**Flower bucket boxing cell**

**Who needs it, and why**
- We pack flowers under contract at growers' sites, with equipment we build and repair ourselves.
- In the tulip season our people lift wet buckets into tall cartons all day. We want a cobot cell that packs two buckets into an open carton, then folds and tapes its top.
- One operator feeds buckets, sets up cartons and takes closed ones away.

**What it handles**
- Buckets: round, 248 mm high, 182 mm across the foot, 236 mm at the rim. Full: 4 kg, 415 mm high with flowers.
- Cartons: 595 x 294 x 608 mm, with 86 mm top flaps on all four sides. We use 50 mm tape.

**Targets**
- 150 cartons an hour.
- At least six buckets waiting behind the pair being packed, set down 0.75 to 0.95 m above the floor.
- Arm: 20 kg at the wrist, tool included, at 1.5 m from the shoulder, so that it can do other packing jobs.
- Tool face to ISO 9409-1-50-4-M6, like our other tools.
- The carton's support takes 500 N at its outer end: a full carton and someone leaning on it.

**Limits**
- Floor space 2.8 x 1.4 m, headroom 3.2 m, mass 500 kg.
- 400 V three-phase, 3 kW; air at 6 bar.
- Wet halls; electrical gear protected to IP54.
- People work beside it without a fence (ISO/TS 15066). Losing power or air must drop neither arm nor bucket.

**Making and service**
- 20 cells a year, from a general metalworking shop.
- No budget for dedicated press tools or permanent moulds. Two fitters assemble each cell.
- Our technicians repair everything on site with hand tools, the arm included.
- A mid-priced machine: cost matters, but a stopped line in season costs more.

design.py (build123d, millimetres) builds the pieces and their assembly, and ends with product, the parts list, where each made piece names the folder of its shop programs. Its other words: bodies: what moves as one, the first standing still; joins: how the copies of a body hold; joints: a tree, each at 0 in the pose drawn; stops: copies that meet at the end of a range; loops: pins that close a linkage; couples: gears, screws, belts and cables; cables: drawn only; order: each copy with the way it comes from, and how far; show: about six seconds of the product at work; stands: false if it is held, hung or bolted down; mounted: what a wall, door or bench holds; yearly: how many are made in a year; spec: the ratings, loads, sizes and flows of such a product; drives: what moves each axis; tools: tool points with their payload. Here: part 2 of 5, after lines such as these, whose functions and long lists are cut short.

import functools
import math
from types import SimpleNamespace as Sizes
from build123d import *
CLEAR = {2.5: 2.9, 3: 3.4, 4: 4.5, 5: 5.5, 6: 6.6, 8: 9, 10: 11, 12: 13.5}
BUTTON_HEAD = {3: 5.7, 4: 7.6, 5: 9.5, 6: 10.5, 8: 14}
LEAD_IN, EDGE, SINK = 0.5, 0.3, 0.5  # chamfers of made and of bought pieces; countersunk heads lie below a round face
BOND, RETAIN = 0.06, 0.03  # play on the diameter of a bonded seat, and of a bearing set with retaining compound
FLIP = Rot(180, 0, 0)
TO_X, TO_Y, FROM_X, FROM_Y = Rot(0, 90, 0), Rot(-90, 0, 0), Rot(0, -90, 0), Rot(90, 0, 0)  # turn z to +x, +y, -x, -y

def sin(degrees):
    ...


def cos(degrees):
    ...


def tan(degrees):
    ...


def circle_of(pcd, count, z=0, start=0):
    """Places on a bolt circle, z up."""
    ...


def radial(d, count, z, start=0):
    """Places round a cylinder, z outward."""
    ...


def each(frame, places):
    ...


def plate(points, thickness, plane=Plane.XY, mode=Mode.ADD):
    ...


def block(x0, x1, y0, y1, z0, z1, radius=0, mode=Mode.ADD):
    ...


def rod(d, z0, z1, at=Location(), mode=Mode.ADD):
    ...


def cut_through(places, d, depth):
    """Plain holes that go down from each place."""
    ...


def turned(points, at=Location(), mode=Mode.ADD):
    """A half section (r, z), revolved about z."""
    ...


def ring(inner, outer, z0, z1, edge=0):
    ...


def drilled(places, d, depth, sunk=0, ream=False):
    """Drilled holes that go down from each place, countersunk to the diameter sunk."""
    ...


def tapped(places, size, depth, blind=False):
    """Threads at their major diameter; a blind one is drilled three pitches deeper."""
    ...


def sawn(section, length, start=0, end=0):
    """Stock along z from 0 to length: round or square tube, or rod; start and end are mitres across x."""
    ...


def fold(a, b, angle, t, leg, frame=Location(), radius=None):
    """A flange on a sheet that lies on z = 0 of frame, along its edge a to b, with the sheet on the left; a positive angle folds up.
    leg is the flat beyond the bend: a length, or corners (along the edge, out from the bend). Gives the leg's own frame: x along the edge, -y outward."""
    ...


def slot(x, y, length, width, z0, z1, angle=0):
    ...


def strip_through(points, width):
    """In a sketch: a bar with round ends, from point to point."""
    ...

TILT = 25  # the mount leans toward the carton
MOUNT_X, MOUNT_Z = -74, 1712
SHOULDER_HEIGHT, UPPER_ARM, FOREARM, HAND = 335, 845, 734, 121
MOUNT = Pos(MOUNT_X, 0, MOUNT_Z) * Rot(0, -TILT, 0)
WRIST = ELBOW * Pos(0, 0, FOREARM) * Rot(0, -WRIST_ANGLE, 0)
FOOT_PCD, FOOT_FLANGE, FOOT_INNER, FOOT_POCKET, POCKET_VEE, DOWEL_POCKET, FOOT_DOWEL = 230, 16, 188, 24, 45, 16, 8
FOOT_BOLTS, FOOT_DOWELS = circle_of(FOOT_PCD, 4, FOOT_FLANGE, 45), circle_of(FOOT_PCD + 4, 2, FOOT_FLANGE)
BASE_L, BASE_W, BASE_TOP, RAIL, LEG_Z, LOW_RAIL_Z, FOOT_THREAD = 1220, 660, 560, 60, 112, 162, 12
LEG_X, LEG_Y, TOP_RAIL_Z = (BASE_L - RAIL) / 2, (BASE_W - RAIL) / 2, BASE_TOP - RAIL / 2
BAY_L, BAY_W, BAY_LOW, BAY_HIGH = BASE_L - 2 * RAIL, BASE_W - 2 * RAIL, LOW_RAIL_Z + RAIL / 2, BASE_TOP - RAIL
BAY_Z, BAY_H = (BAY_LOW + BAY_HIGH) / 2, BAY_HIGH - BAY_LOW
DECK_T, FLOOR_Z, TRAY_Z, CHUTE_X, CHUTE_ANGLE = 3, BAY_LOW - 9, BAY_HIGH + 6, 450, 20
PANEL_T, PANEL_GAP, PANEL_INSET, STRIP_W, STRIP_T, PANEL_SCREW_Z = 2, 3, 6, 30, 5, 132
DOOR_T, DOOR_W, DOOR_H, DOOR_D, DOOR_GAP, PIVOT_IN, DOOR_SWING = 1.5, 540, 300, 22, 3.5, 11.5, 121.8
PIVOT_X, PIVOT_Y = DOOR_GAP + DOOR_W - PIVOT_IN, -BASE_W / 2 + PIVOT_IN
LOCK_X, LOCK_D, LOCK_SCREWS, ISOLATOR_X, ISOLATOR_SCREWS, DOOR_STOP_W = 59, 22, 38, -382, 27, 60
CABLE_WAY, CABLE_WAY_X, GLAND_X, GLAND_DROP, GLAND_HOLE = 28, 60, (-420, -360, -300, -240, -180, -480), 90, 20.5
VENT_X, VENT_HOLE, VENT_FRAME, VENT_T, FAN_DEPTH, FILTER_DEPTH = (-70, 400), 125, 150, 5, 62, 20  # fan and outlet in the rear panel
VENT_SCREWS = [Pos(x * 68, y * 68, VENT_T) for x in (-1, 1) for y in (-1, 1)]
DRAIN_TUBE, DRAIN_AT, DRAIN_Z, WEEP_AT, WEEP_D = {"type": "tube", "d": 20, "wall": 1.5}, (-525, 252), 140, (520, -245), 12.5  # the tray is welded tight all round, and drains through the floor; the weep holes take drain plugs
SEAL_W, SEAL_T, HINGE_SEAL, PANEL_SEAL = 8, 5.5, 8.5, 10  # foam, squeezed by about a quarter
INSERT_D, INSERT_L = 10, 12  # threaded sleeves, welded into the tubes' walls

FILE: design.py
def make_machine_foot():
    with BuildPart() as foot:
        turned([(0, 0), (37, 0), (37, 4), (40, 4), (40, 12), (32, 20), (12, 24), (9, 30), (6, 30), (6, 140), (0, 140)])
        plate([(-16, -20), (-16, -62, 15), (16, -62, 15), (16, -20)], 4, Plane.XY.offset(3))  # anchor tab
        cut_through([Pos(0, -49, 8)], 13, 9)
    return foot.part


def make_stand_foot():
    with BuildPart() as foot:
        turned([(0, 0), (40, 0), (40, 14, 1), (8, 14), (8, 105), (0, 105)])
        cut_through([Pos(13, 23, 14)], CLEAR[8], 14)  # for a floor anchor
    return foot.part


# the gear in the cabinet
CONTROLLER, CONTROLLER_AT = (525, 390, 285), Pos(255, 20, FLOOR_Z + DECK_T)
CONTROLLER_FEET = [Pos(x * (CONTROLLER[0] / 2 + 10), y * 150, 3) for x in (-1, 1) for y in (-1, 1)]
GEAR_AT, GEAR_W, GEAR_H, GEAR_T = Pos(-285, 120, FLOOR_Z + DECK_T) * FROM_Y, 490, 290, 3
GEAR_FEET = [Pos(x, GEAR_T, 25) * TO_Y for x in (-232, 10, 228)]
HIGH_RAIL, LOW_RAIL = Sizes(name="DIN rail", x=0, y=225, length=470, screws=(-163, 40, 225)), Sizes(name="Short DIN rail", x=-115, y=75, length=210, screws=(-90, 90))
# rail, place along the plate, width, height, depth
DIN_GEAR = {"Circuit breakers": (HIGH_RAIL, -195, 72, 85, 70), "Power supply": (HIGH_RAIL, -125, 50, 110, 115), "Logic controller": (HIGH_RAIL, -40, 110, 100, 75), "Safety relay": (HIGH_RAIL, 32, 23, 100, 110),
            "Contactor": (HIGH_RAIL, 75, 45, 78, 85), "Network switch": (HIGH_RAIL, 120, 30, 95, 75), "Terminals": (HIGH_RAIL, 178, 72, 55, 45),
            "Residual current breaker": (LOW_RAIL, -180, 72, 85, 70), "Branch breakers": (LOW_RAIL, -78, 126, 85, 70)}
# The inverters hang on the plate's back, in the fan's air, with 80 mm free above and below.
INVERTERS, INVERTER, AIR_SET_AT = [Pos(x, 173, 0) * Rot(0, 180, 0) for x in (-206, -120, -34)], (68, 128, 115), Pos(140, 95, GEAR_T)
UNIT_SCREWS, GEAR_WINDOW = [Pos(0, y, 3) for y in (-70, 70)], (52, 100, 140, 36)
FLOOR_HOLES = [Pos(p.position.X, p.position.Y, 0) * FLIP for p in each(CONTROLLER_AT, CONTROLLER_FEET) + each(GEAR_AT, GEAR_FEET)]
GEAR_HOLES = [Pos(p.position.X, p.position.Y, GEAR_T) for p in [Pos(r.x + x, r.y) for r in (HIGH_RAIL, LOW_RAIL) for x in r.screws] + [u * p for u in (*INVERTERS, AIR_SET_AT) for p in UNIT_SCREWS]]


def make_floor():
    with BuildPart() as floor:
        block(-BAY_L / 2, BAY_L / 2, -BAY_W / 2, BAY_W / 2, 0, DECK_T, 3)
        cut_through(FLOOR_HOLES, CLEAR[6], DECK_T)
        cut_through([Pos(*DRAIN_AT, DECK_T)], DRAIN_TUBE["d"] + 0.3, DECK_T)
        cut_through([Pos(s * WEEP_AT[0], WEEP_AT[1], DECK_T) for s in (-1, 1)], WEEP_D, DECK_T)
    return floor.part


def make_tray():
    with BuildPart() as tray:
        block(-BAY_L / 2, CHUTE_X, -BAY_W / 2, BAY_W / 2, 0, DECK_T)
        fold((CHUTE_X, -BAY_W / 2), (CHUTE_X, BAY_W / 2), CHUTE_ANGLE, DECK_T, (BAY_L / 2 - CHUTE_X - 2 * DECK_T * sin(CHUTE_ANGLE)) / cos(CHUTE_ANGLE))
        cut_through([Pos(*DRAIN_AT, DECK_T)], DRAIN_TUBE["d"] + 0.3, DECK_T)
    return tray.part


def make_drain_pipe():
    with BuildPart() as pipe:
        sawn(DRAIN_TUBE, TRAY_Z + DECK_T - DRAIN_Z)
    return pipe.part


def panel_screws(bay):
    return [Pos(x * (bay - STRIP_W) / 2, y * PANEL_SCREW_Z, PANEL_T) for x in (-1, 1) for y in (-1, 1)]


def make_panel(bay, rear=False):
    with BuildPart() as panel:
        block(PANEL_GAP - bay / 2, bay / 2 - PANEL_GAP, PANEL_GAP - BAY_H / 2, BAY_H / 2 - PANEL_GAP, 0, PANEL_T, 4)
        cut_through(panel_screws(bay), CLEAR[5], PANEL_T)
        if rear:
            cut_through([Pos(-x, -GLAND_DROP, PANEL_T) for x in GLAND_X], GLAND_HOLE, PANEL_T)
            for x in VENT_X:
                block(-x - VENT_HOLE / 2, VENT_HOLE / 2 - x, -VENT_HOLE / 2, VENT_HOLE / 2, 0, PANEL_T, 2, Mode.SUBTRACT)
                cut_through(each(Pos(-x, 0, PANEL_T - VENT_T), VENT_SCREWS), CLEAR[5], PANEL_T)
    return panel.part


def make_panel_seal(bay):
    """On a panel's back, between the strips; it presses on the rail."""
    with BuildPart() as seal:
        block(STRIP_W - bay / 2, bay / 2 - STRIP_W, BAY_H / 2 - 0.75 * PANEL_SEAL, BAY_H / 2 + 0.25 * PANEL_SEAL, -PANEL_SEAL, 0)
    return seal.part


def make_vent(depth):
    """Its grille lies on the panel at z = 0."""
    frame, body = VENT_FRAME / 2, VENT_HOLE / 2 - 0.5
    with BuildPart() as vent:
        block(-frame, frame, -frame, frame, 0, VENT_T, 5)
        block(-body, body, -body, body, -depth, 0, 3)
        rod(2 * body - 8, -depth, 0, mode=Mode.SUBTRACT)
        for y in range(-48, 49, 12):
            block(-55, 55, y - 3.5, y + 3.5, 0, VENT_T, mode=Mode.SUBTRACT)
        cut_through(VENT_SCREWS, CLEAR[5], VENT_T)
    return vent.part


def make_panel_strip():
    with BuildPart() as strip:
        block(-STRIP_W / 2, STRIP_W / 2, 5 - BAY_H / 2, BAY_H / 2 - 5, -STRIP_T, 0)
        tapped([Pos(0, y * PANEL_SCREW_Z, 0) for y in (-1, 1)], 5, STRIP_T + 1)
    return strip.part


def make_door(side):
    """A shallow pan, z inward; side is -1 for the left door."""
    x0, x1 = sorted((side * (DOOR_GAP + 2 * DOOR_T), side * (DOOR_GAP + DOOR_W - 2 * DOOR_T)))
    y, n = DOOR_H / 2 - 2 * DOOR_T, 1.5
    with BuildPart() as door:
        plate([(x0 + n, -y), (x1 - n, -y), (x1 - n, n - y), (x1, n - y), (x1, y - n), (x1 - n, y - n), (x1 - n, y), (x0 + n, y), (x0 + n, y - n), (x0, y - n), (x0, n - y), (x0 + n, n - y)], DOOR_T)
        for a, b in (((x0 + n, -y), (x1 - n, -y)), ((x1, n - y), (x1, y - n)), ((x1 - n, y), (x0 + n, y)), ((x0, y - n), (x0, n - y))):
            fold(a, b, 90, DOOR_T, DOOR_D - 2 * DOOR_T)
        cut_through([Pos(side * PIVOT_X, DOOR_H / 2, PIVOT_IN) * TO_Y], 8.3, DOOR_H)
        cut_through([Pos(side * LOCK_X, 0, DOOR_T)], LOCK_D + 0.3, DOOR_T)
        cut_through([Pos(side * LOCK_X, s * LOCK_SCREWS, DOOR_T) for s in (-1, 1)], CLEAR[4], DOOR_T)
        if side < 0:
            cut_through([Pos(ISOLATOR_X, 0, DOOR_T)], 12, DOOR_T)
            cut_through([Pos(ISOLATOR_X, s * ISOLATOR_SCREWS, DOOR_T) for s in (-1, 1)], CLEAR[4], DOOR_T)
    return door.part


def make_door_seal(side):
    """Round the door's rim, with room for its pivots; on the hinge side a D section lies level with them, and rolls off the leg."""
    z0, z1, y, edge = 2 * DOOR_T, 2 * DOOR_T + SEAL_W, DOOR_H / 2, DOOR_GAP + DOOR_W
    with BuildPart() as seal:
        block(*sorted((side * (DOOR_GAP - SEAL_T), side * (edge + SEAL_T))), -y - SEAL_T, y + SEAL_T, z0, z1)
        block(*sorted((side * DOOR_GAP, side * (edge + SEAL_T))), -y, y, z0, z1, mode=Mode.SUBTRACT)
        plate([(side * (edge + out), PIVOT_IN + s * SEAL_W / 2, r) for out, s, r in ((0, -1, 0), (HINGE_SEAL, -1, 3.5), (HINGE_SEAL, 1, 3.5), (0, 1, 0))], DOOR_H, Plane.XZ.offset(-y))
        block(side * PIVOT_X - 8.5, side * PIVOT_X + 8.5, y, y + SEAL_T, z0, z1, mode=Mode.SUBTRACT)
        cut_through([Pos(side * PIVOT_X, -y, PIVOT_IN) * TO_Y], 8.5, SEAL_T)
    return seal.part


def make_door_stop():
    with BuildPart() as stop:
        block(-DOOR_STOP_W / 2, DOOR_STOP_W / 2, -BAY_H / 2, BAY_H / 2, 0, STRIP_T)
    return stop.part


def make_earth_stud():
    with BuildPart() as stud:
        turned([(0, 0), (7, 0), (7, 3), (5.5, 3), (5.5, 8, LEAD_IN), (3, 8), (3, 15, LEAD_IN), (0, 15)])
    return stud.part


def make_shoulder_screw(d, length, thread, thread_l):
    with BuildPart() as screw:
        turned([(0, -length - thread_l), (thread / 2, -length - thread_l, LEAD_IN), (thread / 2, -length), (d / 2 - 0.02, -length), (d / 2 - 0.02, 0), (0.8 * d, 0), (0.8 * d, 0.7 * d, LEAD_IN), (0, 0.7 * d)])
    return screw.part


def make_lock_body():
    with BuildPart() as lock:
        block(-13, 13, -LOCK_SCREWS - 7, LOCK_SCREWS + 7, DOOR_T, DOOR_T + 3, 5)
        rod(LOCK_D, -7, DOOR_D + STRIP_T - 0.3)
        rod(14.2, -7, 40, mode=Mode.SUBTRACT)
        cut_through([Pos(0, s * LOCK_SCREWS, DOOR_T + 3) for s in (-1, 1)], CLEAR[4], 3)
    return lock.part


def make_lock_cam():
    back = DOOR_D + STRIP_T
    with BuildPart() as cam:
        rod(14, -7.2, back)
        rod(18, -9, -7.2)
        block(-42, 10, -10, 10, back, back + 4, 6)
        for s in (-1, 1):  # ramps that draw the door onto its seal
            plate([(s * 3, back), (s * 10, back), (s * 10, back + 3)], 32, Plane.YZ.offset(-42), Mode.SUBTRACT)
        block(-1, 1, -4, 4, -9, -3, mode=Mode.SUBTRACT)
    return cam.part


def make_lock_plate():
    with BuildPart() as cover:
        plate([(-56, 0), (56, 0), (51, -8), (-51, -8)], 30, Plane.YZ.offset(-15))
        rod(LOCK_D + 0.2, -9, 1, mode=Mode.SUBTRACT)
        cut_through([Pos(0, s * LOCK_SCREWS, 0) for s in (-1, 1)], 4, 6.5)
    return cover.part


def make_isolator():
    with BuildPart() as switch:
        block(-24, 24, -ISOLATOR_SCREWS - 5, ISOLATOR_SCREWS + 5, DOOR_T, DOOR_T + 3, 3)
        block(-24, 24, -21, 21, DOOR_T, 62, 4)
        rod(8, -6, DOOR_T)
        cut_through([Pos(0, s * ISOLATOR_SCREWS, DOOR_T + 3) for s in (-1, 1)], CLEAR[4], 3)
    return switch.part


def make_isolator_knob():
    with BuildPart() as knob:
        block(-33, 33, -33, 33, -8, 0, 3)
        turned([(0, -8), (30, -8), (29, -20, 2), (0, -20)])
        block(-6, 6, -27, 27, -36, -20, 4)
        cut_through([Location()], 8.2, 7)
        cut_through([Pos(0, s * ISOLATOR_SCREWS, 0) for s in (-1, 1)], 4, 6.5)
    return knob.part


def make_gland():
    with BuildPart() as gland:
        turned([(6, -10), (10, -10), (10, 0), (13, 0), (13, 18), (9, 25), (6, 25)])
    return gland.part


def make_drain_plug():
    """Its flange lies on the cabinet's floor at z = 0; water leaves through the insert at its lower end."""
    with BuildPart() as drain:
        turned([(2.5, 1.5), (9, 1.5), (9, 0), (6, 0), (6, -14), (0, -14), (0, -10), (2.5, -10)])
    return drain.part


def make_controller():
    l, w, h = CONTROLLER
    with BuildPart() as case:
        block(-l / 2, l / 2, -w / 2, w / 2, 0, h, 10)
        for p in CONTROLLER_FEET:
            block(p.position.X - 12, p.position.X + 12, p.position.Y - 15, p.position.Y + 15, 0, 3, 3)
        cut_through(CONTROLLER_FEET, CLEAR[6], 3)
    return case.part


def make_gear_plate():
    with BuildPart() as sheet:
        block(-GEAR_W / 2, GEAR_W / 2, 2 * GEAR_T, GEAR_H, 0, GEAR_T)
        fold((-GEAR_W / 2, 2 * GEAR_T), (GEAR_W / 2, 2 * GEAR_T), 90, GEAR_T, 34)
        cut_through(GEAR_FEET, CLEAR[6], GEAR_T)
        slot(*GEAR_WINDOW, 0, GEAR_T, 90)
        tapped(GEAR_HOLES, 5, GEAR_T + 1)
    return sheet.part


def make_window_grommet():
    _, _, length, width = GEAR_WINDOW
    with BuildPart() as grommet:
        for more, depth in ((6, 2), (0, -GEAR_T - 2)):
            with BuildSketch():
                SlotOverall(length + more, width + more)
                SlotOverall(length - 4, width - 4, mode=Mode.SUBTRACT)
            extrude(amount=depth)
    return grommet.part


def make_din_rail(r):
    """EN 60715 top-hat rail, 35 x 7.5."""
    half = [(13.5, 0), (13.5, 6.5), (17.5, 6.5), (17.5, 7.5), (12.5, 7.5), (12.5, 1)]
    with BuildPart() as rail:
        plate(half + [(-y, z) for y, z in half[::-1]], r.length, Plane.YZ.offset(-r.length / 2))
        cut_through([Pos(x, 0, 1) for x in r.screws], CLEAR[5], 1)
    return rail.part


def make_din_unit(width, height, depth):
    hook = [(height / 2, 3), (height / 2, 0.6 * depth), (22, 0.6 * depth), (22, depth)]
    claw = [(17.5, 7.5), (17.5, 6.5), (16, 6.5), (16, 3)]
    with BuildPart() as unit:
        plate(claw + hook + [(-y, z) for y, z in (claw + hook)[::-1]], width, Plane.YZ.offset(-width / 2))
    return unit.part


def make_inverter():
    w, h, d = INVERTER
    with BuildPart() as unit:
        block(-w / 2, w / 2, -h / 2, h / 2, 0, d, 4)
        block(-12, 12, -77, 77, 0, 3, 4)
        block(-24, 24, 10, 50, d - 2, d, 2, Mode.SUBTRACT)
        cut_through(UNIT_SCREWS, CLEAR[5], 3)
    return unit.part


def make_air_set():
    with BuildPart() as unit:
        block(-60, 60, -77, 77, 0, 3, 4)
        block(-55, 55, 0, 40, 3, 50, 3)
        rod(38, -60, 62, Pos(-30, 0, 26) * TO_Y)
        rod(36, 50, 62, Pos(-30, 20, 0))
        block(10, 50, -50, 0, 3, 30, 2)
        cut_through(UNIT_SCREWS, CLEAR[5], 3)
    return unit.part


# ---------------------------------------------------------------- Portal
PORTAL_W, PORTAL_D, PORTAL_T, PORTAL_BEND, LINER_T, LEAN = 390, 70, 5, 1470, 3, 30
PORTAL_H, PORTAL_IN = PORTAL_BEND - BASE_TOP, BASE_W / 2 - PORTAL_D
BUTTON_Z, BUTTON_X, BUTTON_PITCH, BUTTON_HOLE = 1364, -105, 60, 22.3
GROMMET_D, GROMMET_Z, EYE_GROMMET_Z, GROMMET_IN = 14, 900, 960, 42
BUTTONS = [Pos(BUTTON_X + k * BUTTON_PITCH, BASE_TOP - BUTTON_Z, 0) * FLIP for k in range(4)]
KICKER_VENT = Pos(BUTTON_X + 1.5 * BUTTON_PITCH, BASE_TOP - BUTTON_Z - 42, 0) * FLIP  # above the buttons, outside the kicker's swing
HATCH_X, HATCH_Z, HATCH_W, HATCH_H, HATCH_LAP, HATCH_T = BUTTON_X + 1.5 * BUTTON_PITCH, 1383, 234, 86, 18, 2  # the way to the buttons' nuts and leads
HATCH_AT, HATCH_SCREWS = Pos(HATCH_X, BASE_TOP - HATCH_Z, LINER_T), [Pos(x * (HATCH_W + HATCH_LAP) / 2, y * HATCH_H / 2, 0) for x in (-1, 1) for y in (-1, 1)]
PLOUGH_Z, PLOUGH_SCREW_X = 1295, 28
PLOUGH_SEAT, PLOUGH_SCREWS = Pos(0, BASE_TOP - PLOUGH_Z, LINER_T), [Pos(s * PLOUGH_SCREW_X, 0, 0) for s in (-1, 1)]
HEAD_BACK, HEAD_SKIRT, HEAD_TAIL_W, CHEEK_BACK_D, ARM_PLATE_T, ARM_CABLE_WAY = 165, 145, 200, 50, 15, 60
WINDOWS = [[(34, 270, 9), (-140, 163, 9), (94, 125, 9)], [(-133, 109, 8), (-133, 61, 8), (8, 61, 7), (8, 78, 7)]]
CHEEK_AT = Pos(0, PORTAL_T - BASE_W / 2, PORTAL_BEND) * Rot(90 - LEAN, 0, 0)  # the cheek's inner face; y runs up its slope
POLE_D, POLE_DROP, POLE_REACH, POLE_TOP, POLE_CAP_T = 50, 112, 90, 1903, 16
POLE_TUBE, POLE_MITRE = {"type": "tube", "d": POLE_D, "wall": 2}, (90 - TILT) / 2
POLE_KNEE = (MOUNT * Pos(HEAD_BACK + POLE_REACH, 0, -POLE_DROP)).position
TOWER_TIERS = {"Tower base": (0, 81), "Green lamp": (81, 121), "Red lamp": (121, 161), "Tower cap": (161, 176)}


def head_underside(x):
    return MOUNT_Z - PORTAL_T / cos(TILT) + (x - MOUNT_X) * tan(TILT)


def head_half_width(along):
    return BASE_W / 2 - PORTAL_T - ((MOUNT * Pos(along, 0, -PORTAL_T)).position.Z - PORTAL_BEND) * tan(LEAN)


def grommet_places(front):
    return [Rot(0, 0, 0 if front else 180) * Pos(PORTAL_W / 2, (BASE_TOP - z) * (1 if front else -1), GROMMET_IN) * TO_X for z in (GROMMET_Z, EYE_GROMMET_Z)[:1 + front]]


def make_grommet():
    with BuildPart() as grommet:
        turned([(4, 2), (GROMMET_D / 2 + 3, 2, 1), (GROMMET_D / 2 + 3, 0), (GROMMET_D / 2, 0), (GROMMET_D / 2, -PORTAL_T - 2, 1), (4, -PORTAL_T - 2)])
    return grommet.part


def make_portal_side(front):
    """A channel, z inward and -y up."""
    x = PORTAL_W / 2 - 2 * PORTAL_T
    with BuildPart() as side:
        block(-x, x, -PORTAL_H, 0, 0, PORTAL_T)
        fold((x, -PORTAL_H), (x, 0), 90, PORTAL_T, PORTAL_D - 2 * PORTAL_T)
        fold((-x, 0), (-x, -PORTAL_H), 90, PORTAL_T, PORTAL_D - 2 * PORTAL_T)
        if front:
            cut_through([*BUTTONS, KICKER_VENT], BUTTON_HOLE, PORTAL_T)
        cut_through(grommet_places(front), GROMMET_D, PORTAL_T)
    return side.part


def make_portal_liner(front=False):
    with BuildPart() as liner:
        block(PORTAL_T - PORTAL_W / 2, PORTAL_W / 2 - PORTAL_T, -PORTAL_H, 0, 0, LINER_T)
        tapped(each(PLOUGH_SEAT, PLOUGH_SCREWS), 6, LINER_T + 1)
        if front:
            y = BASE_TOP - HATCH_Z
            block(HATCH_X - HATCH_W / 2, HATCH_X + HATCH_W / 2, y - HATCH_H / 2, y + HATCH_H / 2, 0, LINER_T, 10, Mode.SUBTRACT)
            tapped(each(HATCH_AT, HATCH_SCREWS), 5, LINER_T + 1)
    return liner.part


def make_liner_cover():
    x, y = HATCH_W / 2 + HATCH_LAP, HATCH_H / 2 + 12
    with BuildPart() as cover:
        block(-x, x, -y, y, 0, HATCH_T, 6)
        cut_through(each(Pos(0, 0, HATCH_T), HATCH_SCREWS), CLEAR[5], HATCH_T)
    return cover.part


def make_front_cheek():
    t, left = PORTAL_T, 2 * PORTAL_T - PORTAL_W / 2
    top = lambda x: (x, (head_underside(x) - PORTAL_BEND) / cos(LEAN))
    corner = (MOUNT * Pos(HEAD_BACK - 2 * t, 0, -t)).position.X
    heel = (PORTAL_W / 2 - t, top(corner)[1] - (PORTAL_W / 2 - t - corner) / tan(TILT) / cos(LEAN))
    on_back = lambda share: (heel[0] + (corner - heel[0]) * share, heel[1] + (top(corner)[1] - heel[1]) * share)
    leg, low, high = PORTAL_D - 2 * t, t * tan(LEAN), top(left)[1] - 7
    with BuildPart() as cheek:
        plate([(left, 0), (heel[0], 0), heel, top(corner), top(left)], t)
        for window in WINDOWS:
            plate(window, t, mode=Mode.SUBTRACT)
        fold((left, high), (left, low), -90, t, [(0, 0), (high - low, 0), (high - low - leg * tan(LEAN), leg), (leg * tan(LEAN), leg)])
        fold(on_back(0.12), on_back(0.97), -90, t, CHEEK_BACK_D - 2 * t)
    return cheek.part


def make_rear_cheek():
    with BuildPart() as cheek:
        add(make_front_cheek())
        mirror(about=Plane.XY, mode=Mode.REPLACE)
    return cheek.part


def make_head_plate():
    t = PORTAL_T
    low, high = (2 * t - PORTAL_W / 2 - MOUNT_X - 2 * t * sin(TILT)) / cos(TILT), HEAD_BACK - 2 * t
    front, back, leg = head_half_width(low), head_half_width(high), PORTAL_D - 2 * t
    with BuildPart() as head:
        plate([(low, -front), (high, -back), (high, back), (low, front)], t)
        fold((low, front), (low, -front), TILT - 90, t, [(0, 0), (2 * front, 0), (2 * front - leg * tan(LEAN), leg), (leg * tan(LEAN), leg)])
        fold((high, -HEAD_TAIL_W / 2), (high, HEAD_TAIL_W / 2), -90, t, [(0, 0), (HEAD_TAIL_W, 0), (HEAD_TAIL_W, HEAD_SKIRT - 2 * t, 10), (0, HEAD_SKIRT - 2 * t, 10)])
        cut_through([Pos(0, 0, t)], ARM_CABLE_WAY, t)
        cut_through(each(Pos(0, 0, t - FOOT_FLANGE), FOOT_BOLTS), CLEAR[12], t)
        drilled(each(Pos(0, 0, t - FOOT_FLANGE), FOOT_DOWELS), FOOT_DOWEL + 1, t + 1)
        cut_through([Pos(HEAD_BACK, 0, t - POLE_DROP) * TO_X], GROMMET_D, t)
    return head.part


def make_arm_plate():
    """It carries the arm's moment out to the cheeks."""
    front, back, weld = -126, 140, 12
    with BuildPart() as pad:
        plate([(x, s * (head_half_width(x) - weld), 15) for x, s in ((front, -1), (back, -1), (back, 1), (front, 1))], ARM_PLATE_T, Plane.XY.offset(-ARM_PLATE_T))
        cut_through([Location()], ARM_CABLE_WAY, ARM_PLATE_T)
        tapped(each(Pos(0, 0, -FOOT_FLANGE), FOOT_BOLTS), 12, ARM_PLATE_T + 1)
        drilled(each(Pos(0, 0, -FOOT_FLANGE), FOOT_DOWELS), FOOT_DOWEL, ARM_PLATE_T + 1, ream=True)
    return pad.part


def make_pole_stub():
    with BuildPart() as stub:
        sawn(POLE_TUBE, POLE_REACH, end=POLE_MITRE)
    return stub.part


def make_pole():
    with BuildPart() as pole:
        sawn(POLE_TUBE, POLE_TOP - POLE_KNEE.Z, start=-POLE_MITRE)
    return pole.part


def make_pole_cap():
    with BuildPart() as cap:
        rod(POLE_D, 0, POLE_CAP_T)
        tapped([Pos(0, 0, POLE_CAP_T)], 16, POLE_CAP_T + 1)
    return cap.part


def make_tower_tier(z0, z1):
    with BuildPart() as tier:
        turned([(0, z0), (POLE_D / 2, z0, 0.6), (POLE_D / 2, z1, 0.6), (0, z1)])
        if not z0:
            ring(10, 16, -POLE_CAP_T, 0)
    return tier.part


def make_button():
    with BuildPart() as button:
        turned([(0, -38), (11, -38), (11, 0), (15, 0), (15, 6, 1), (11.5, 6), (11.5, 5), (0, 5.5)])
    return button.part


def make_stop_button():
    with BuildPart() as button:
        turned([(0, -38), (11, -38), (11, 1), (16, 1), (16, 16), (12, 16), (12, 24), (20, 26), (20, 36, 3), (8, 39), (0, 39)])
    return button.part


# ---------------------------------------------------------------- Carton closer
CLOSER, CLOSER_Z, CLOSER_POST_X, CLOSER_LOW, HANGER_X = 50, 1490, 421, 1245, -20
CLOSER_TUBE = {"type": "box", "w": CLOSER, "h": CLOSER, "wall": 3, "r": 5}
# The hood passes between the folded long flaps with 4 mm a side, and over the end flaps with 4 mm.
HOOD_T, HOOD_W, HOOD_FRONT, HOOD_TOP, HOOD_CHIN, HOOD_SOLE, HOOD_BACK, HOOD_SLOPE = 2, 106, -217, 1560, 1374, 1212, 60, 50
GUARD_END, GUARD_LOW, GUARD_TOP, HOOD_STUBS = 170, 1330, 1510, [(-185, CLOSER_Z), (-135, CLOSER_Z)]
HEIGHT_SET = 12  # slots set the height of the hood, the ploughs and the tape heads
CLOSER_START = HOOD_FRONT + HOOD_T + 3
CARRIER_SCREW_Z = (1455, 1369, 1283)
RAM_PIVOT, RAM_STROKE, RAM_EYE_W, ROD_EYE_W, LUG_T = (394, 1534), 80, 16, 14, 4
# The kicker hangs level from the folder's levers and a link of their length. The cylinder swings it 99 degrees, out through the hood and up over the carton's way.
# The belts stop the carton with its leading edge at CARTON_STOP, short of the ploughs; the kicker swings back to its lowest, and its sloping foot lays the trailing flap down.
# It holds that flap until the ploughs have the long ones over it, and only then goes home.
FOLDER_PIVOT, FOLDER_EYE, FOLDER_R, FOLDER_REST, FOLDER_BAR_R, FOLDER_W, FOLDER_T, FOLDER_GAP = (76, 1561), (42, 1601), 325, 56, 275, 24, 6, 1.5
KICKER_BASE, KICKER_W, KICKER_T, KICKER_LUG_T, CARTON_STOP, FOLD_STROKE = 84, 20, 10, 8, 60, 45  # FOLD_STROKE brings the kicker to its lowest
# A switch on the barrel centres the valve SWITCH_LEAD short of FOLD_STROKE, and a check valve in each port locks the air in. The flow controls set that stroke to 115 mm/s.
PISTON_IN, SWITCH_LEAD = 42, 3
RAM_SWITCH = PISTON_IN + RAM_STROKE - FOLD_STROKE - SWITCH_LEAD
KICKER_LINE = [(0, 0), (-130, 0), (-430, 38), (-540, -14)]  # from the lever's pin over the flap's top to the toe
FOLDER_HEEL, FOLDER_BAR = ((FOLDER_PIVOT[0] + r * sin(FOLDER_REST), FOLDER_PIVOT[1] - r * cos(FOLDER_REST)) for r in (FOLDER_R, FOLDER_BAR_R))
LINK_PIVOT, LINK_HEEL = ((x - KICKER_BASE, z) for x, z in (FOLDER_PIVOT, FOLDER_HEEL))
FOLDER_Y = CLOSER / 2 + FOLDER_GAP
FOLDER_OUT = FOLDER_Y + FOLDER_T
RAM_L, RAM_TILT = math.dist(RAM_PIVOT, FOLDER_EYE), math.degrees(math.atan2(FOLDER_EYE[1] - RAM_PIVOT[1], RAM_PIVOT[0] - FOLDER_EYE[0]))
PLOUGH_D, PLOUGH_DIP, PLOUGH_STUB, PLOUGH_TURN, PLOUGH_R, PLOUGH_L, PLOUGH_FOOT_T = 12, 22, 53, 65, 25, 210, 6
# The long flaps leave a gap for air, so each has a tape head of its own. Its tape laps the flap's edge onto both end flaps, and runs 50 mm down both end walls.
TAPE_Y, TAPE_W, TAPE_X, TAPE_BARS, TAPE_ROLLER_Z, REEL_AT, CARRIER_T, CARRIER_SLOT = 41, 58, (198, 326), [(280, 1246), (308, 1274)], 1173, (250, 1385), 8, 5.8
FLAP_ROLLER_D, FLAP_ROLLER_AT = 36, (376, 1227)
COLLAR_GRUB = Pos(0, 10, 5) * TO_Y


def from_point(origin, *points):
    return [(x - origin[0], z - origin[1]) for x, z in points]


def make_closer_beam():
    """x is up."""
    with BuildPart() as beam:
        sawn(CLOSER_TUBE, CLOSER_POST_X - CLOSER_START, start=-45)
    return beam.part


def make_closer_post():
    with BuildPart() as post:
        sawn(CLOSER_TUBE, CLOSER_Z - CLOSER_LOW, end=45)
        for turn, d in ((TO_Y, CLEAR[5]), (FROM_Y, BUTTON_HEAD[5] + 0.5)):  # the screws pass the front wall and bear on the rear one
            drilled([Pos(0, 0, z - CLOSER_LOW) * turn * Pos(0, 0, CLOSER / 2) for z in CARRIER_SCREW_Z], d, CLOSER_TUBE["wall"] + 1)
    return post.part


def make_closer_hanger():
    with BuildPart() as hanger:
        sawn(CLOSER_TUBE, head_underside(HANGER_X) - ARM_PLATE_T / cos(TILT) - CLOSER_Z - CLOSER / 2, end=TILT)
        drilled([Pos(LINK_PIVOT[0] - HANGER_X, CLOSER / 2, LINK_PIVOT[1] - CLOSER_Z - CLOSER / 2) * TO_Y], INSERT_D, 4)
    return hanger.part

def make_hood_wrap():
    """The wedge that lays the leading flap back; z points along the carton's way."""
    t, y = HOOD_T, HOOD_W / 2
    chin, top = HOOD_CHIN + 2 * t * tan((90 - HOOD_SLOPE) / 2), HOOD_TOP - 2 * t
    slope = (HOOD_CHIN - HOOD_SOLE) / sin(HOOD_SLOPE) - 2 * t * (tan((90 - HOOD_SLOPE) / 2) + tan(HOOD_SLOPE / 2))
    with BuildPart() as wrap:
        block(-top, -chin, -y, y, 0, t)
        fold((-top, y), (-top, -y), 90, t, 160)
        ramp = fold((-chin, -y), (-chin, y), 90 - HOOD_SLOPE, t, slope)
        fold((0, -slope), (HOOD_W, -slope), HOOD_SLOPE, t, 136, ramp)
        near, far = y + 6, y + FOLDER_Y + KICKER_T + 4
        plate([(near, -7.5, 2), (near, 12 - slope, 2), (far, 12 - slope, 2), (far, -7.5, 2)], t, Plane(ramp), Mode.SUBTRACT)  # the kicker's slot
    return wrap.part


def make_hood_side(rear):
    """It runs on beside the levers as a guard."""
    guard = [(HOOD_BACK, GUARD_LOW, 10), (GUARD_END, GUARD_LOW, 10), (GUARD_END, GUARD_TOP, 10), (HOOD_BACK, GUARD_TOP, 4)]
    with BuildPart() as side:
        plate([(HOOD_FRONT, HOOD_TOP, 4), (HOOD_FRONT, HOOD_CHIN, 4), (HOOD_FRONT + (HOOD_CHIN - HOOD_SOLE) / tan(HOOD_SLOPE), HOOD_SOLE, 4), (HOOD_BACK, HOOD_SOLE, 4), *guard, (HOOD_BACK, HOOD_TOP, 4)], HOOD_T)
        for x, z in HOOD_STUBS * rear:
            slot(x, z, CLEAR[8] + HEIGHT_SET, CLEAR[8], 0, HOOD_T, 90)
    return side.part


def make_hood_stub():
    length = (HOOD_W - CLOSER) / 2
    with BuildPart() as stub:
        sawn({"type": "round", "d": 20}, length)
        tapped([Pos(0, 0, length)], 8, 16, blind=True)
    return stub.part


def make_plough_rod():
    """It reaches in from a side of the portal, and folds a long flap down."""
    with BuildPart() as plough:
        with BuildLine() as path:
            stub = Line((0, 0), (0, PLOUGH_STUB))
            arc = JernArc(stub @ 1, stub % 1, PLOUGH_R, -PLOUGH_TURN)
            Line(arc @ 1, arc @ 1 + (arc % 1) * PLOUGH_L)
        with BuildSketch(Plane.XZ):
            Circle(PLOUGH_D / 2)
        sweep(path=path.wire())
    return plough.part


def make_plough_foot():
    with BuildPart() as foot:
        block(-PLOUGH_SCREW_X - 14, PLOUGH_SCREW_X + 14, -18, 18, 0, PLOUGH_FOOT_T, 6)
        cut_through([Pos(0, 0, PLOUGH_FOOT_T)], PLOUGH_D + 0.3, PLOUGH_FOOT_T)
        for s in (-1, 1):
            slot(s * PLOUGH_SCREW_X, 0, CLEAR[6] + HEIGHT_SET, CLEAR[6], 0, PLOUGH_FOOT_T, 90)
    return foot.part


def make_folder_lever():
    eye, heel = from_point(FOLDER_PIVOT, FOLDER_EYE, FOLDER_HEEL)
    with BuildPart() as lever:
        with BuildSketch():
            strip_through([eye, (0, 0), heel], FOLDER_W)
            with Locations((0, 0), eye):
                Circle(5.15, mode=Mode.SUBTRACT)
        extrude(amount=FOLDER_T)
        tapped([Pos(*heel, FOLDER_T)], 6, FOLDER_T + 1)
    return lever.part


def make_closer_bar(d, length, thread=0):
    with BuildPart() as bar:
        sawn({"type": "round", "d": d}, length)
        if thread:
            tapped([Pos(0, 0, length), FLIP], thread, 2 * thread, blind=True)
    return bar.part


def make_kicker():
    with BuildPart() as kicker:
        with BuildSketch():
            strip_through(KICKER_LINE, KICKER_W)
        extrude(amount=KICKER_T)
        drilled([Pos(x, 0, KICKER_T) for x in (0, -KICKER_BASE)], 10, KICKER_T + 1, ream=True)
    return kicker.part


def make_kicker_link():
    with BuildPart() as link:
        with BuildSketch():
            strip_through([(0, 0), (FOLDER_R, 0)], 16)
        extrude(amount=KICKER_T)
        drilled([Pos(0, 0, KICKER_T)], 10, KICKER_T + 1, ream=True)
        tapped([Pos(FOLDER_R, 0, KICKER_T)], 6, KICKER_T + 1)
    return link.part


def make_kicker_lug():
    """Two stand on the beam, and carry the levers' pin."""
    rise = FOLDER_PIVOT[1] - CLOSER_Z - CLOSER / 2
    with BuildPart() as lug:
        plate([(-30, -rise), (12, -rise), (12, 12, 11), (-12, 12, 11)], KICKER_LUG_T)
        drilled([Pos(0, 0, KICKER_LUG_T)], 12, KICKER_LUG_T + 1, ream=True)
    return lug.part


def make_ram_lug():
    rise = RAM_PIVOT[1] - CLOSER_Z - CLOSER / 2
    with BuildPart() as lug:
        plate([(-14, -rise), (14, -rise), (14, 14, 13), (-14, 14, 13)], LUG_T)
        cut_through([Pos(0, 0, LUG_T)], 8.3, LUG_T)
    return lug.part


def make_ram_barrel():
    with BuildPart() as barrel_:
        turned([(0, 18), (15, 18, 1), (15, 30), (13.25, 30), (13.25, 139), (15, 139), (15, 156, 1), (11, 156), (11, 178), (5.1, 178), (5.1, 40), (0, 40)])
        plate([(-10, 18), (-10, -10, 9), (10, -10, 9), (10, 18)], RAM_EYE_W, Plane.XZ.offset(-RAM_EYE_W / 2))
        rod(8.1, -20, 20, TO_Y, Mode.SUBTRACT)
        block(-3, 3, 12, 18, RAM_SWITCH - 12, RAM_SWITCH + 12)  # position switch
    return barrel_.part


def make_ram_rod():
    """Fully out, with its rod end."""
    eye = Pos(0, 0, RAM_L) * TO_Y
    with BuildPart() as ram:
        rod(10, PISTON_IN + RAM_STROKE, RAM_L - 10)
        rod(15, RAM_L - 49, RAM_L - 10)
        rod(26, -5.25, 5.25, eye)
        rod(13, -ROD_EYE_W / 2, ROD_EYE_W / 2, eye)
        rod(10, -ROD_EYE_W, ROD_EYE_W, eye, Mode.SUBTRACT)
    return ram.part


def make_set_collar():
    with BuildPart() as collar:
        ring(10, 20, 0, 10, EDGE)
        cut_through([COLLAR_GRUB], 5, 6)
    return collar.part


def make_tape_carrier():
    """x along the carton's way, y up; its arm reaches under the levers' swing."""
    (x, z), (x0, z0), (x1, z1) = FLAP_ROLLER_AT, *TAPE_BARS
    back, top, low = CLOSER_POST_X + 15, CLOSER_Z - 15, CLOSER_LOW + 15
    with BuildPart() as carrier:
        plate([(x0 - 18, z0 - 18, 12), (x - 14, z - 13), (x + 14, z - 13, 10), (x + 14, low), (back, low, 5), (back, top, 5), (x - 4, top, 5), (x - 4, z1 + 20, 15), (x1 - 8, z1 + 20, 12), (x0 - 18, z0 + 16, 12)], CARRIER_T)
        cut_through([Pos(*p, CARRIER_T) for p in TAPE_BARS], 20.3, CARRIER_T)
        for height in CARRIER_SCREW_Z:
            slot(CLOSER_POST_X, height, CARRIER_SLOT + HEIGHT_SET, CARRIER_SLOT, 0, CARRIER_T, 90)
        tapped([Pos(x, z, CARRIER_T)], 8, CARRIER_T + 1)
    return carrier.part


def make_flap_roller():
    """It keeps the trailing flap down while the tape is wiped onto the end wall."""
    with BuildPart() as roller:
        ring(10.2, FLAP_ROLLER_D, 0.5, 2 * FOLDER_OUT - 0.5, LEAD_IN)
    return roller.part


def make_tape_head():
    """x along the carton's way, y up, z across. Its rollers hang in the carton's way, and the leading wall swings them up."""
    (x0, x1), w, low = TAPE_X, TAPE_W / 2, HOOD_SOLE + 4
    rollers = [(x0 + 18, TAPE_ROLLER_Z), (x1 - 18, TAPE_ROLLER_Z)]
    with BuildPart() as head:
        for z in (-w, w - 3):
            plate([(x0, low, 12), (x1, low, 12), (x1, 1300, 12), (REEL_AT[0] + 20, REEL_AT[1] + 20, 12), (REEL_AT[0] - 20, REEL_AT[1] + 20, 12), (x0, 1300, 12)], 3, Plane.XY.offset(z))
            with BuildSketch(Plane.XY.offset(z)):
                for roller in rollers:
                    strip_through([roller, (roller[0] - 4, low + 20)], 16)
            extrude(amount=3)
        for roller in rollers:
            rod(36, 3 - w, w - 3, Pos(*roller))
        block(REEL_AT[0] - 18, REEL_AT[0] + 14, low + 8, low + 42, -w, w)  # knife and its guard
        for p in (REEL_AT, *TAPE_BARS):
            rod(20, -w, w, Pos(*p))
        cut_through([Pos(*p, w) for p in TAPE_BARS], CLEAR[8], TAPE_W)
    return head.part


# ---------------------------------------------------------------- Roller track
TRACK_W, TRACK_H, TRACK_T, TRACK_L, TRACK_SCREW_Y = 124, 33, 2, 1214, 35
ROLLERS, ROLLER_PITCH, ROLLER_D, ROLLER_Z, SPIGOT_D = 35, 34, 20, 27, 5
TRACK_TOP = BASE_TOP + ROLLER_Z + ROLLER_D / 2
TABLE_L, TABLE_W, TABLE_FRONT, TABLE_REAR, TABLE_ROOT, TABLE_T = 660, 110, 26, 58, 88, 4  # the table under the carton
CARTON, CARTON_T, FLAP_H = (595, 294, 608), 3, 86
CARTON_X = (WRIST * Pos(0, 0, HAND)).position.X
DECK_FRONT, DECK_EASE, FENCE_H, END_STOP_W, END_STOP_H = 100, 95, 45, 40, 20  # the carton is set against a fence and an end stop
TABLE_EYE = Pos(CARTON_X + BASE_L / 2, CARTON[1] / 2 + DECK_T, 28) * Rot(0, 0, 180) * FROM_Y
ROLLER_X = [(k - (ROLLERS - 1) / 2) * ROLLER_PITCH for k in range(ROLLERS)]
TRACK_SCREWS = [Pos(x * LEG_X, y * TRACK_SCREW_Y, TRACK_T) for x in (-1, 1) for y in (-1, 1)]


def make_roller_channel():
    x, y = TRACK_L / 2, TRACK_W / 2 - 2 * TRACK_T
    with BuildPart() as channel:
        block(-x, x, -y, y, 0, TRACK_T)
        fold((-x, -y), (x, -y), 90, TRACK_T, TRACK_H - 2 * TRACK_T)
        fold((x, y), (-x, y), 90, TRACK_T, TRACK_H - 2 * TRACK_T)
        with BuildSketch(Plane.XZ):
            with Locations(*[(at, ROLLER_Z + 10.1) for at in ROLLER_X]):
                SlotCenterToCenter(20, SPIGOT_D + 0.3, rotation=90)
        extrude(amount=TRACK_W, both=True, mode=Mode.SUBTRACT)
        cut_through(TRACK_SCREWS, CLEAR[6], TRACK_T)
    return channel.part


def make_carton_table():
    """A narrow channel that reaches out from the base under the open carton."""
    t, y = TABLE_T, TABLE_W / 2 - 2 * TABLE_T
    leg = lambda *corners: [(0, 0), (TABLE_L, 0), *((along, depth - 2 * t) for along, depth in ((TABLE_L, TABLE_FRONT), *corners, (20, TABLE_ROOT), (0, TABLE_ROOT)))]
    with BuildPart() as table:
        block(-TABLE_L, 0, -y, y, 0, t)
        fold((0, y), (-TABLE_L, y), -90, t, leg((TABLE_L - 100, TABLE_REAR), (260, TABLE_REAR)))
        fold((-TABLE_L, -y), (0, -y), -90, t, [(TABLE_L - along, out) for along, out in leg((90, TABLE_FRONT))])
    return table.part


def make_carton_deck():
    """Its fence leads the carton on to the side belts."""
    t = DECK_T
    x, y, fence = CARTON_X + BASE_L / 2 - CARTON[0] / 2, CARTON[1] / 2 - t, FENCE_H - 2 * t
    near, far, start = y - 10 - END_STOP_W, y - 10, x + 20
    with BuildPart() as deck:
        plate([(x + t, -DECK_FRONT, 10), (-DECK_EASE, -DECK_FRONT, 10), (0, -TABLE_W / 2), (0, y), (x + t, y)], t)
        fold((-30, y), (start, y), 90, t, [(0, 0), (-30 - start, 0), (-30 - start, fence, 8), (0, fence, 8)])
        fold((x + t, far), (x + t, near), 90, t, [(0, 0), (END_STOP_W, 0), (END_STOP_W, END_STOP_H - 2 * t, 5), (0, END_STOP_H - 2 * t, 5)])
    return deck.part


def make_roller():
    half = TRACK_W / 2 - TRACK_T - 0.5
    with BuildPart() as roller:
        turned([(0, -half - 4), (SPIGOT_D / 2, -half - 4), (SPIGOT_D / 2, -half), (ROLLER_D / 2, -half), (ROLLER_D / 2, half), (SPIGOT_D / 2, half), (SPIGOT_D / 2, half + 4), (0, half + 4)])
    return roller.part


# ---------------------------------------------------------------- Gearmotors, shafts and flange bearings
SHAFT_D, SHAFT_PLAY, KEY, KEY_L, KEY_DEPTH, FLAT_DEPTH = 20, 0.04, 6, 40, 3.5, 1
BEARING_BOLTS, BEARING_FOOT, BEARING_WAY, BEARING_GRUB = 71, 8, 26, Pos(0, 14, 21) * TO_Y
CROWN, RIM_T = 0.5, 2  # the crown centres a belt; rims carry the side belts, and stay under their faces
BEARING_HOLES, NUT_PLATE_T = circle_of(BEARING_BOLTS, 2), 6
GEARBOX_H, GEARBOX_GAP, GEARBOX_IN, MOTOR_OFFSET, GEARBOX_BOLTS = 86, 35, 38, 26, [Pos(-52, y, 0) for y in (-24, 24)]


def make_bearing_housing():
    with BuildPart() as housing:
        plate([(-BEARING_BOLTS / 2 - 22, 0, 9), (0, -30, 24), (BEARING_BOLTS / 2 + 22, 0, 9), (0, 30, 24)], BEARING_FOOT)
        turned([(0, 0), (26, 0), (24, 18, 2), (0, 18)])
        rod(28.6, 0, 30, mode=Mode.SUBTRACT)
        cut_through([Pos(s * BEARING_BOLTS / 2, 0, BEARING_FOOT) for s in (-1, 1)], CLEAR[6], BEARING_FOOT)
    return housing.part


def make_nut_plate():
    """It takes the screws of a flange bearing."""
    with BuildPart() as nuts:
        plate([(-BEARING_BOLTS / 2 - 22, 0, 9), (0, -30, 24), (BEARING_BOLTS / 2 + 22, 0, 9), (0, 30, 24)], NUT_PLATE_T)
        cut_through([Pos(0, 0, NUT_PLATE_T)], BEARING_WAY, NUT_PLATE_T)
        tapped(each(Pos(0, 0, NUT_PLATE_T), BEARING_HOLES), 6, NUT_PLATE_T + 1)
    return nuts.part


def make_bearing_ring():
    with BuildPart() as inner:
        ring(SHAFT_D, 28, 0, 25)
        cut_through([BEARING_GRUB], 5, 6)
    return inner.part


@functools.cache
def make_gearmotor():
    """The mounting face is z = 0; the motor points along -x, set off to the side of its terminal box."""
    axis = Pos(0, -MOTOR_OFFSET, GEARBOX_H / 2) * FROM_X
    with BuildPart() as unit:
        block(-65, 53, -60, GEARBOX_IN, 0, GEARBOX_H, 6)
        for y0, y1 in ((-60, -56), (GEARBOX_IN - 4, GEARBOX_IN)):
            block(-58, 40, y0, y1, 16, GEARBOX_H - 16, mode=Mode.SUBTRACT)
        block(49, 53, -44, GEARBOX_IN - 15, 16, GEARBOX_H - 16, mode=Mode.SUBTRACT)
        plate([(40, 0, 6), (0, 40, 6), (-40, 0, 6), (0, -40, 6)], 3, Plane.XY.offset(GEARBOX_H))
        rod(56, GEARBOX_H, GEARBOX_H + 6)
        turned([(0, 65), (60, 65, 2), (60, 100), (52, 100), (52, 200), (64, 200), (64, 232), (57, 248), (42, 257), (38, 257), (38, 255), (0, 255)], axis)
        for p in each(axis, radial(128, 4, 210, 45)):
            rod(8, -1, 2.5, p)  # screws of the fan's cowl
        with BuildSketch(Plane(axis).offset(100)):
            with PolarLocations(55, 24, 7.5):
                Rectangle(10, 3)
        extrude(amount=100)
        for near, far, step in ((47, 72, 2), (72, 84, 0), (84, 93, 3)):  # terminal box and its lid
            plate([(-165 + step, 6 + step, 6), (-90 - step, 6 + step, 6), (-90 - step, GEARBOX_H - 6 - step, 6), (-165 + step, GEARBOX_H - 6 - step, 6)], far - near, Plane.XZ.offset(MOTOR_OFFSET + near))
        for y, turn in ((-60, FROM_Y), (GEARBOX_IN, TO_Y)):
            cut_through([Pos(x, y, z) * turn for x in (-45, 35) for z in (8, GEARBOX_H - 8)], 6.6, 10)  # foot holes
        rod(30.6, 0, GEARBOX_H + 6, mode=Mode.SUBTRACT)
        rod(36.6, 20, GEARBOX_H - 20, mode=Mode.SUBTRACT)  # room for the wheel's hub
        cut_through(each(Pos(0, 0, GEARBOX_H), GEARBOX_BOLTS), CLEAR[6], GEARBOX_H)
    return unit.part


def make_opposite_gearmotor():
    with BuildPart() as unit:
        add(make_gearmotor())
        mirror(about=Plane.XZ, mode=Mode.REPLACE)
    return unit.part


def keyway(z0, z1):
    block(0, SHAFT_D / 2 + KEY - KEY_DEPTH + 0.3, -KEY / 2, KEY / 2, z0, z1, mode=Mode.SUBTRACT)


def make_gearmotor_sleeve():
    with BuildPart() as sleeve:
        ring(SHAFT_D, 30, 0, GEARBOX_H + 6)
        ring(30, 36, 20.1, GEARBOX_H - 20.1)
        keyway(0, GEARBOX_H + 6)
    return sleeve.part


def make_key():
    """DIN 6885 A."""
    with BuildPart() as key:
        with BuildSketch():
            SlotOverall(KEY_L, KEY)
        extrude(amount=KEY)
    return key.part


def make_shaft(s):
    """z = 0 is the middle of its pulley or drum; flat and key seat face +x."""
    with BuildPart() as shaft:
        turned([(0, s.start), ((SHAFT_D - SHAFT_PLAY) / 2, s.start, 1), ((SHAFT_D - SHAFT_PLAY) / 2, s.end, 1), (0, s.end)])
        for z in s.flats:
            block(SHAFT_D / 2 - FLAT_DEPTH, SHAFT_D, -SHAFT_D, SHAFT_D, z - 6, z + 6, mode=Mode.SUBTRACT)
        if s.key:
            with BuildSketch(Plane.YZ.offset(SHAFT_D / 2 - KEY_DEPTH)):
                with Locations((0, s.key)):
                    SlotOverall(KEY_L, KEY, rotation=90)
            extrude(amount=KEY, mode=Mode.SUBTRACT)
    return shaft.part


def crowned(d, length, rim=0):
    """A pulley's outside from end to end: its middle third is straight, and the rest falls by the crown, to rims of the diameter rim."""
    r, z = d / 2, length / 2
    half = [(rim / 2, z, EDGE), (rim / 2, z - RIM_T), (r - CROWN, z - RIM_T)] if rim else [(r - CROWN, z, 1)]
    half.append((r, round(length / 6)))
    return [(p[0], -p[1], *p[2:]) for p in half] + half[::-1]


def make_pulley(d, length, flats, rim=0):
    """Locked to its shaft by two set screws."""
    with BuildPart() as pulley:
        turned([(SHAFT_D / 2, -length / 2, LEAD_IN), *crowned(d, length, rim), (SHAFT_D / 2, length / 2, LEAD_IN)])
        drilled([Pos(d / 2, 0, z) * TO_X for z in flats], 10, d / 2 - 30)
        tapped([Pos(30, 0, z) * TO_X for z in flats], 8, 30 - SHAFT_D / 2 + 2)
    return pulley.part


def make_belt(d, centres, width, t):
    with BuildPart() as belt:
        with BuildSketch(Plane.XY.offset(-width / 2)):
            SlotCenterToCenter(centres, d + 2 * t)
            SlotCenterToCenter(centres, d, mode=Mode.SUBTRACT)
        extrude(amount=width)
    return belt.part


# ---------------------------------------------------------------- Side belts
SIDE_Y, SIDE_Z, SIDE_IDLER_X, SIDE_DRIVE_X, SIDE_BELT_W, SIDE_BELT_T = 193, 762, -578, 562, 100, 3
PULLEY_D, PULLEY_RIM, PULLEY_L, BEAM_T, BEAM_H, BEAM_BACK, BEAM_CLEAR = 88, 93, 106, 4, 116, 44, 50
SIDE_SHAFT = Sizes(start=-BEAM_H / 2 - NUT_PLATE_T - 26, end=BEAM_H / 2 + GEARBOX_GAP + GEARBOX_H + 16, flats=(-25, 25), key=BEAM_H / 2 + GEARBOX_GAP + GEARBOX_H / 2)
IDLER_BEARING, AXLE_BAR, AXLE_L, TAB_X, TAB_T = (15, 32, 9), 19, BEAM_H - 2 * BEAM_T, -525, 4
JACK_Z, JACK_L, JACK_PAD_D, JACK_PAD_H = 7, 60, 16, 11
IDLER_SEAT = PULLEY_L / 2 - IDLER_BEARING[2] - 1
SHELF_L, SHELF_T, SHELF_REACH, SHELF_SCREW_X = 340, 6, 98, 130


def make_side_beam():
    """A channel whose web backs the belt; y is up, z points away from the carton."""
    y, x0, x1, web = BEAM_H / 2 - 2 * BEAM_T, SIDE_IDLER_X + BEAM_CLEAR, SIDE_DRIVE_X - BEAM_CLEAR, PULLEY_D / 2 - 0.3
    reach, span, guard, drive = web + BEAM_BACK - 2 * BEAM_T, x1 - x0, BEAM_CLEAR + PULLEY_D / 2, BEAM_CLEAR + 50
    leg = [(0, 0), (span, 0), (span, 4), (span + drive, 4, 30), (span + drive, reach, 30), (-guard, reach, 42), (-guard, -2 * BEAM_T, 42), (-14, -2 * BEAM_T), (-14, 4), (0, 4)]  # round over the idler
    with BuildPart() as beam:
        block(x0, x1, -y, y, 0, BEAM_T)
        fold((x0, -y), (x1, -y), 90, BEAM_T, leg)
        fold((x1, y), (x0, y), 90, BEAM_T, [(span - p[0], *p[1:]) for p in leg])
        for s in (-1, 1):
            face = Pos(0, s * BEAM_H / 2, web) * (TO_Y if s > 0 else FROM_Y)
            cut_through([face * Pos(SIDE_DRIVE_X, 0)], BEARING_WAY, BEAM_T)
            cut_through(each(face * Pos(SIDE_DRIVE_X, 0), BEARING_HOLES + GEARBOX_BOLTS), CLEAR[6], BEAM_T)
            cut_through([face * Pos(k * SHELF_SCREW_X, 0) for k in (-1, 1)], CLEAR[8], BEAM_T)
        with BuildSketch(Plane.XZ):
            with Locations((SIDE_IDLER_X, web)):
                SlotOverall(30, CLEAR[8])
        extrude(amount=BEAM_H, both=True, mode=Mode.SUBTRACT)
    return beam.part


def make_tension_tab():
    """Upright, with a gusset folded back; y is up. Its jack screw pushes one end of the idler's axle along the slot, to tension and track the belt."""
    with BuildPart() as tab:
        plate([(-8, 0), (13, 0), (13, 19), (6, 19, 3), (6, 38, 6), (-8, 38, 6)], TAB_T)
        fold((13, 0), (13, 19), 90, TAB_T, [(0, 0), (19, 0), (19, 8), (7, 36), (0, 36)])
        tapped([Pos(0, JACK_Z, TAB_T)], 6, TAB_T + 1)
    return tab.part


def make_idler_pulley():
    half, seat = PULLEY_L / 2, (IDLER_BEARING[1] + RETAIN) / 2
    with BuildPart() as pulley:
        turned([(seat, -half, LEAD_IN), *crowned(PULLEY_D, PULLEY_L, PULLEY_RIM), (seat, half, LEAD_IN), (seat, IDLER_SEAT), (seat - 2, IDLER_SEAT), (seat - 2, -IDLER_SEAT), (seat, -IDLER_SEAT)])
    return pulley.part


def make_idler_axle():
    half, r = AXLE_L / 2, (IDLER_BEARING[0] - RETAIN) / 2
    with BuildPart() as axle:
        turned([(0, -half), (r, -half, LEAD_IN), (r, -IDLER_SEAT), (AXLE_BAR / 2, -IDLER_SEAT), (AXLE_BAR / 2, IDLER_SEAT), (r, IDLER_SEAT), (r, half, LEAD_IN), (0, half)])
        tapped([Pos(0, 0, half), FLIP * Pos(0, 0, half)], 8, 14, blind=True)
    return axle.part


def make_belt_shelf():
    """Slots set the gap between the belts."""
    x = SHELF_L / 2
    with BuildPart() as shelf:
        block(-x, x, 2 * SHELF_T + 3, SHELF_REACH, -SHELF_T, 0)
        fold((-x, 2 * SHELF_T + 3), (x, 2 * SHELF_T + 3), -90, SHELF_T, 50, Pos(0, 0, -SHELF_T), SHELF_T + 3)
        for s in (-1, 1):
            slot(s * SHELF_SCREW_X, PORTAL_IN - SIDE_Y, 35, CLEAR[8], -SHELF_T, 0, 90)
    return shelf.part


# ---------------------------------------------------------------- Bucket conveyor
CONVEYOR_Y, CONVEYOR_W, CONVEYOR_X0, CONVEYOR_X1, CHEEK_T, CHEEK_TOP, CHEEK_BEND, CHEEK_SLOPE, CHEEK_LIP = 610, 224, -1338, 1154, 3, 846, 697, 70, 18
HEAD_DRUM_X, TAIL_DRUM_X, DRUM_Z, DRUM_D, DRUM_L, BELT_W, BELT_T, TAKE_UP = -1271, 1087, 785, 120, 202, 200, 2, 24
SLACK, BELT_PLAY = 4, 2  # the take-up's share toward the slack side; room between the belt and each edge strip
CONVEYOR_IN = CONVEYOR_W / 2 - CHEEK_T
BED_L, BED_T, BED_FLANGE, BED_TOP, DRAINS = 1112, 2, 25, DRUM_Z + DRUM_D / 2 - 0.2, 4  # two sections under the belt
LIP_IN = CONVEYOR_IN - CHEEK_SLOPE * sin(45) - 3 * CHEEK_T * (1 - cos(45))
LIP_Z = CHEEK_BEND - CHEEK_SLOPE * cos(45) - 3 * CHEEK_T * sin(45) - CHEEK_LIP / 2
DRUM_FLATS = (-70, 70)
TAIL_SHAFT = Sizes(start=-CONVEYOR_W / 2 - 27, end=CONVEYOR_W / 2 + 27, flats=DRUM_FLATS, key=0)
HEAD_SHAFT = Sizes(start=TAIL_SHAFT.start, end=CONVEYOR_W / 2 + GEARBOX_GAP + GEARBOX_H + 6, flats=DRUM_FLATS, key=CONVEYOR_W / 2 + GEARBOX_GAP + GEARBOX_H / 2)
STAND, STAND_X, STAND_Y, STAND_Z, STAND_THREAD, BRACE_Z = 50, (-1124, 930), 85, 81, 16, 127
STAND_TUBE, BRACE_TUBE = {"type": "box", "w": STAND, "h": STAND, "wall": 2, "r": 4}, {"type": "box", "w": 30, "h": 30, "wall": 2, "r": 4}
STAND_TOP = CHEEK_BEND - 2 * CHEEK_T / cos(45) - (CONVEYOR_IN - CHEEK_T - STAND_Y)
GUIDE_D, GUIDE_Y, GUIDE_Z, BRACKET_X, BRACKET_SCREW_Z, TIE_X = 12, 104, 893, (-850, 90, 935), (-92, -122), (-1000, -380, 240, 860)
EYE_X, EYE_DROP = (-930, -645), 75
# Two stops make the gripper's pitch. The belt pauses with the first bucket about 65 mm short of the first stop, the second stop comes out between its foot and the next one's, and the belt then runs both against their stops.
STOP_Z, STOP_AHEAD, STOP_ROD, STOP_STROKE, STOP_BODY = 868, 102, 16, 125, 190
STOP_SCREWS = [Pos(0, z - STOP_Z, 0) for z in (805, 770)]
STOP_X = [x - STOP_AHEAD for x in EYE_X]


def make_conveyor_cheek(front):
    """y is up and z outward; the rear cheek's x runs the other way."""
    s = 1 if front else -1
    x0, x1 = sorted((s * CONVEYOR_X0, s * CONVEYOR_X1))
    with BuildPart() as cheek:
        block(x0, x1, CHEEK_BEND, CHEEK_TOP, 0, CHEEK_T)
        slope = fold((x0, CHEEK_BEND), (x1, CHEEK_BEND), -45, CHEEK_T, CHEEK_SLOPE)
        fold((0, -CHEEK_SLOPE), (x1 - x0, -CHEEK_SLOPE), 45, CHEEK_T, CHEEK_LIP, slope)
        head, tail = (Pos(s * x, DRUM_Z, CHEEK_T) * Rot(0, 0, -45) for x in (HEAD_DRUM_X, TAIL_DRUM_X))
        for hole, d in zip((Location(), *BEARING_HOLES), (BEARING_WAY, CLEAR[6], CLEAR[6])):
            cut_through([head * hole], d, CHEEK_T)
            slot((tail * hole).position.X + s * (TAKE_UP / 2 - SLACK), (tail * hole).position.Y, d + TAKE_UP, d, 0, CHEEK_T)  # the tail drum slides to tension and track the belt
        cut_through([Pos(s * x, GUIDE_Z + z, CHEEK_T) for x in BRACKET_X for z in BRACKET_SCREW_Z], CLEAR[6], CHEEK_T)
        if front:
            cut_through(each(Pos(HEAD_DRUM_X, DRUM_Z, CHEEK_T) * Rot(0, 0, 90), GEARBOX_BOLTS), CLEAR[6], CHEEK_T)
            cut_through([Pos(x, STOP_Z, CHEEK_T) * p for x in STOP_X for p in STOP_SCREWS], CLEAR[6], CHEEK_T)
    return cheek.part


def make_conveyor_bed():
    x, y = BED_L / 2, CONVEYOR_IN - 2 * BED_T
    with BuildPart() as bed:
        block(-x, x, -y, y, 0, BED_T)
        fold((-x, -y), (x, -y), -90, BED_T, BED_FLANGE)
        fold((x, y), (-x, y), -90, BED_T, BED_FLANGE)
        for k in range(DRAINS):
            slot(BED_L * (k + 0.5) / DRAINS - x, 0, 80, 12, 0, BED_T)
    return bed.part


def make_conveyor_tie():
    with BuildPart() as tie:
        sawn({"type": "round", "d": 12}, 2 * LIP_IN)
    return tie.part


def make_stand_leg():
    with BuildPart() as leg:
        sawn(STAND_TUBE, STAND_TOP - STAND_Z, end=45)
    return leg.part


def make_stand_brace():
    with BuildPart() as brace:
        sawn(BRACE_TUBE, 2 * STAND_Y - STAND)
    return brace.part
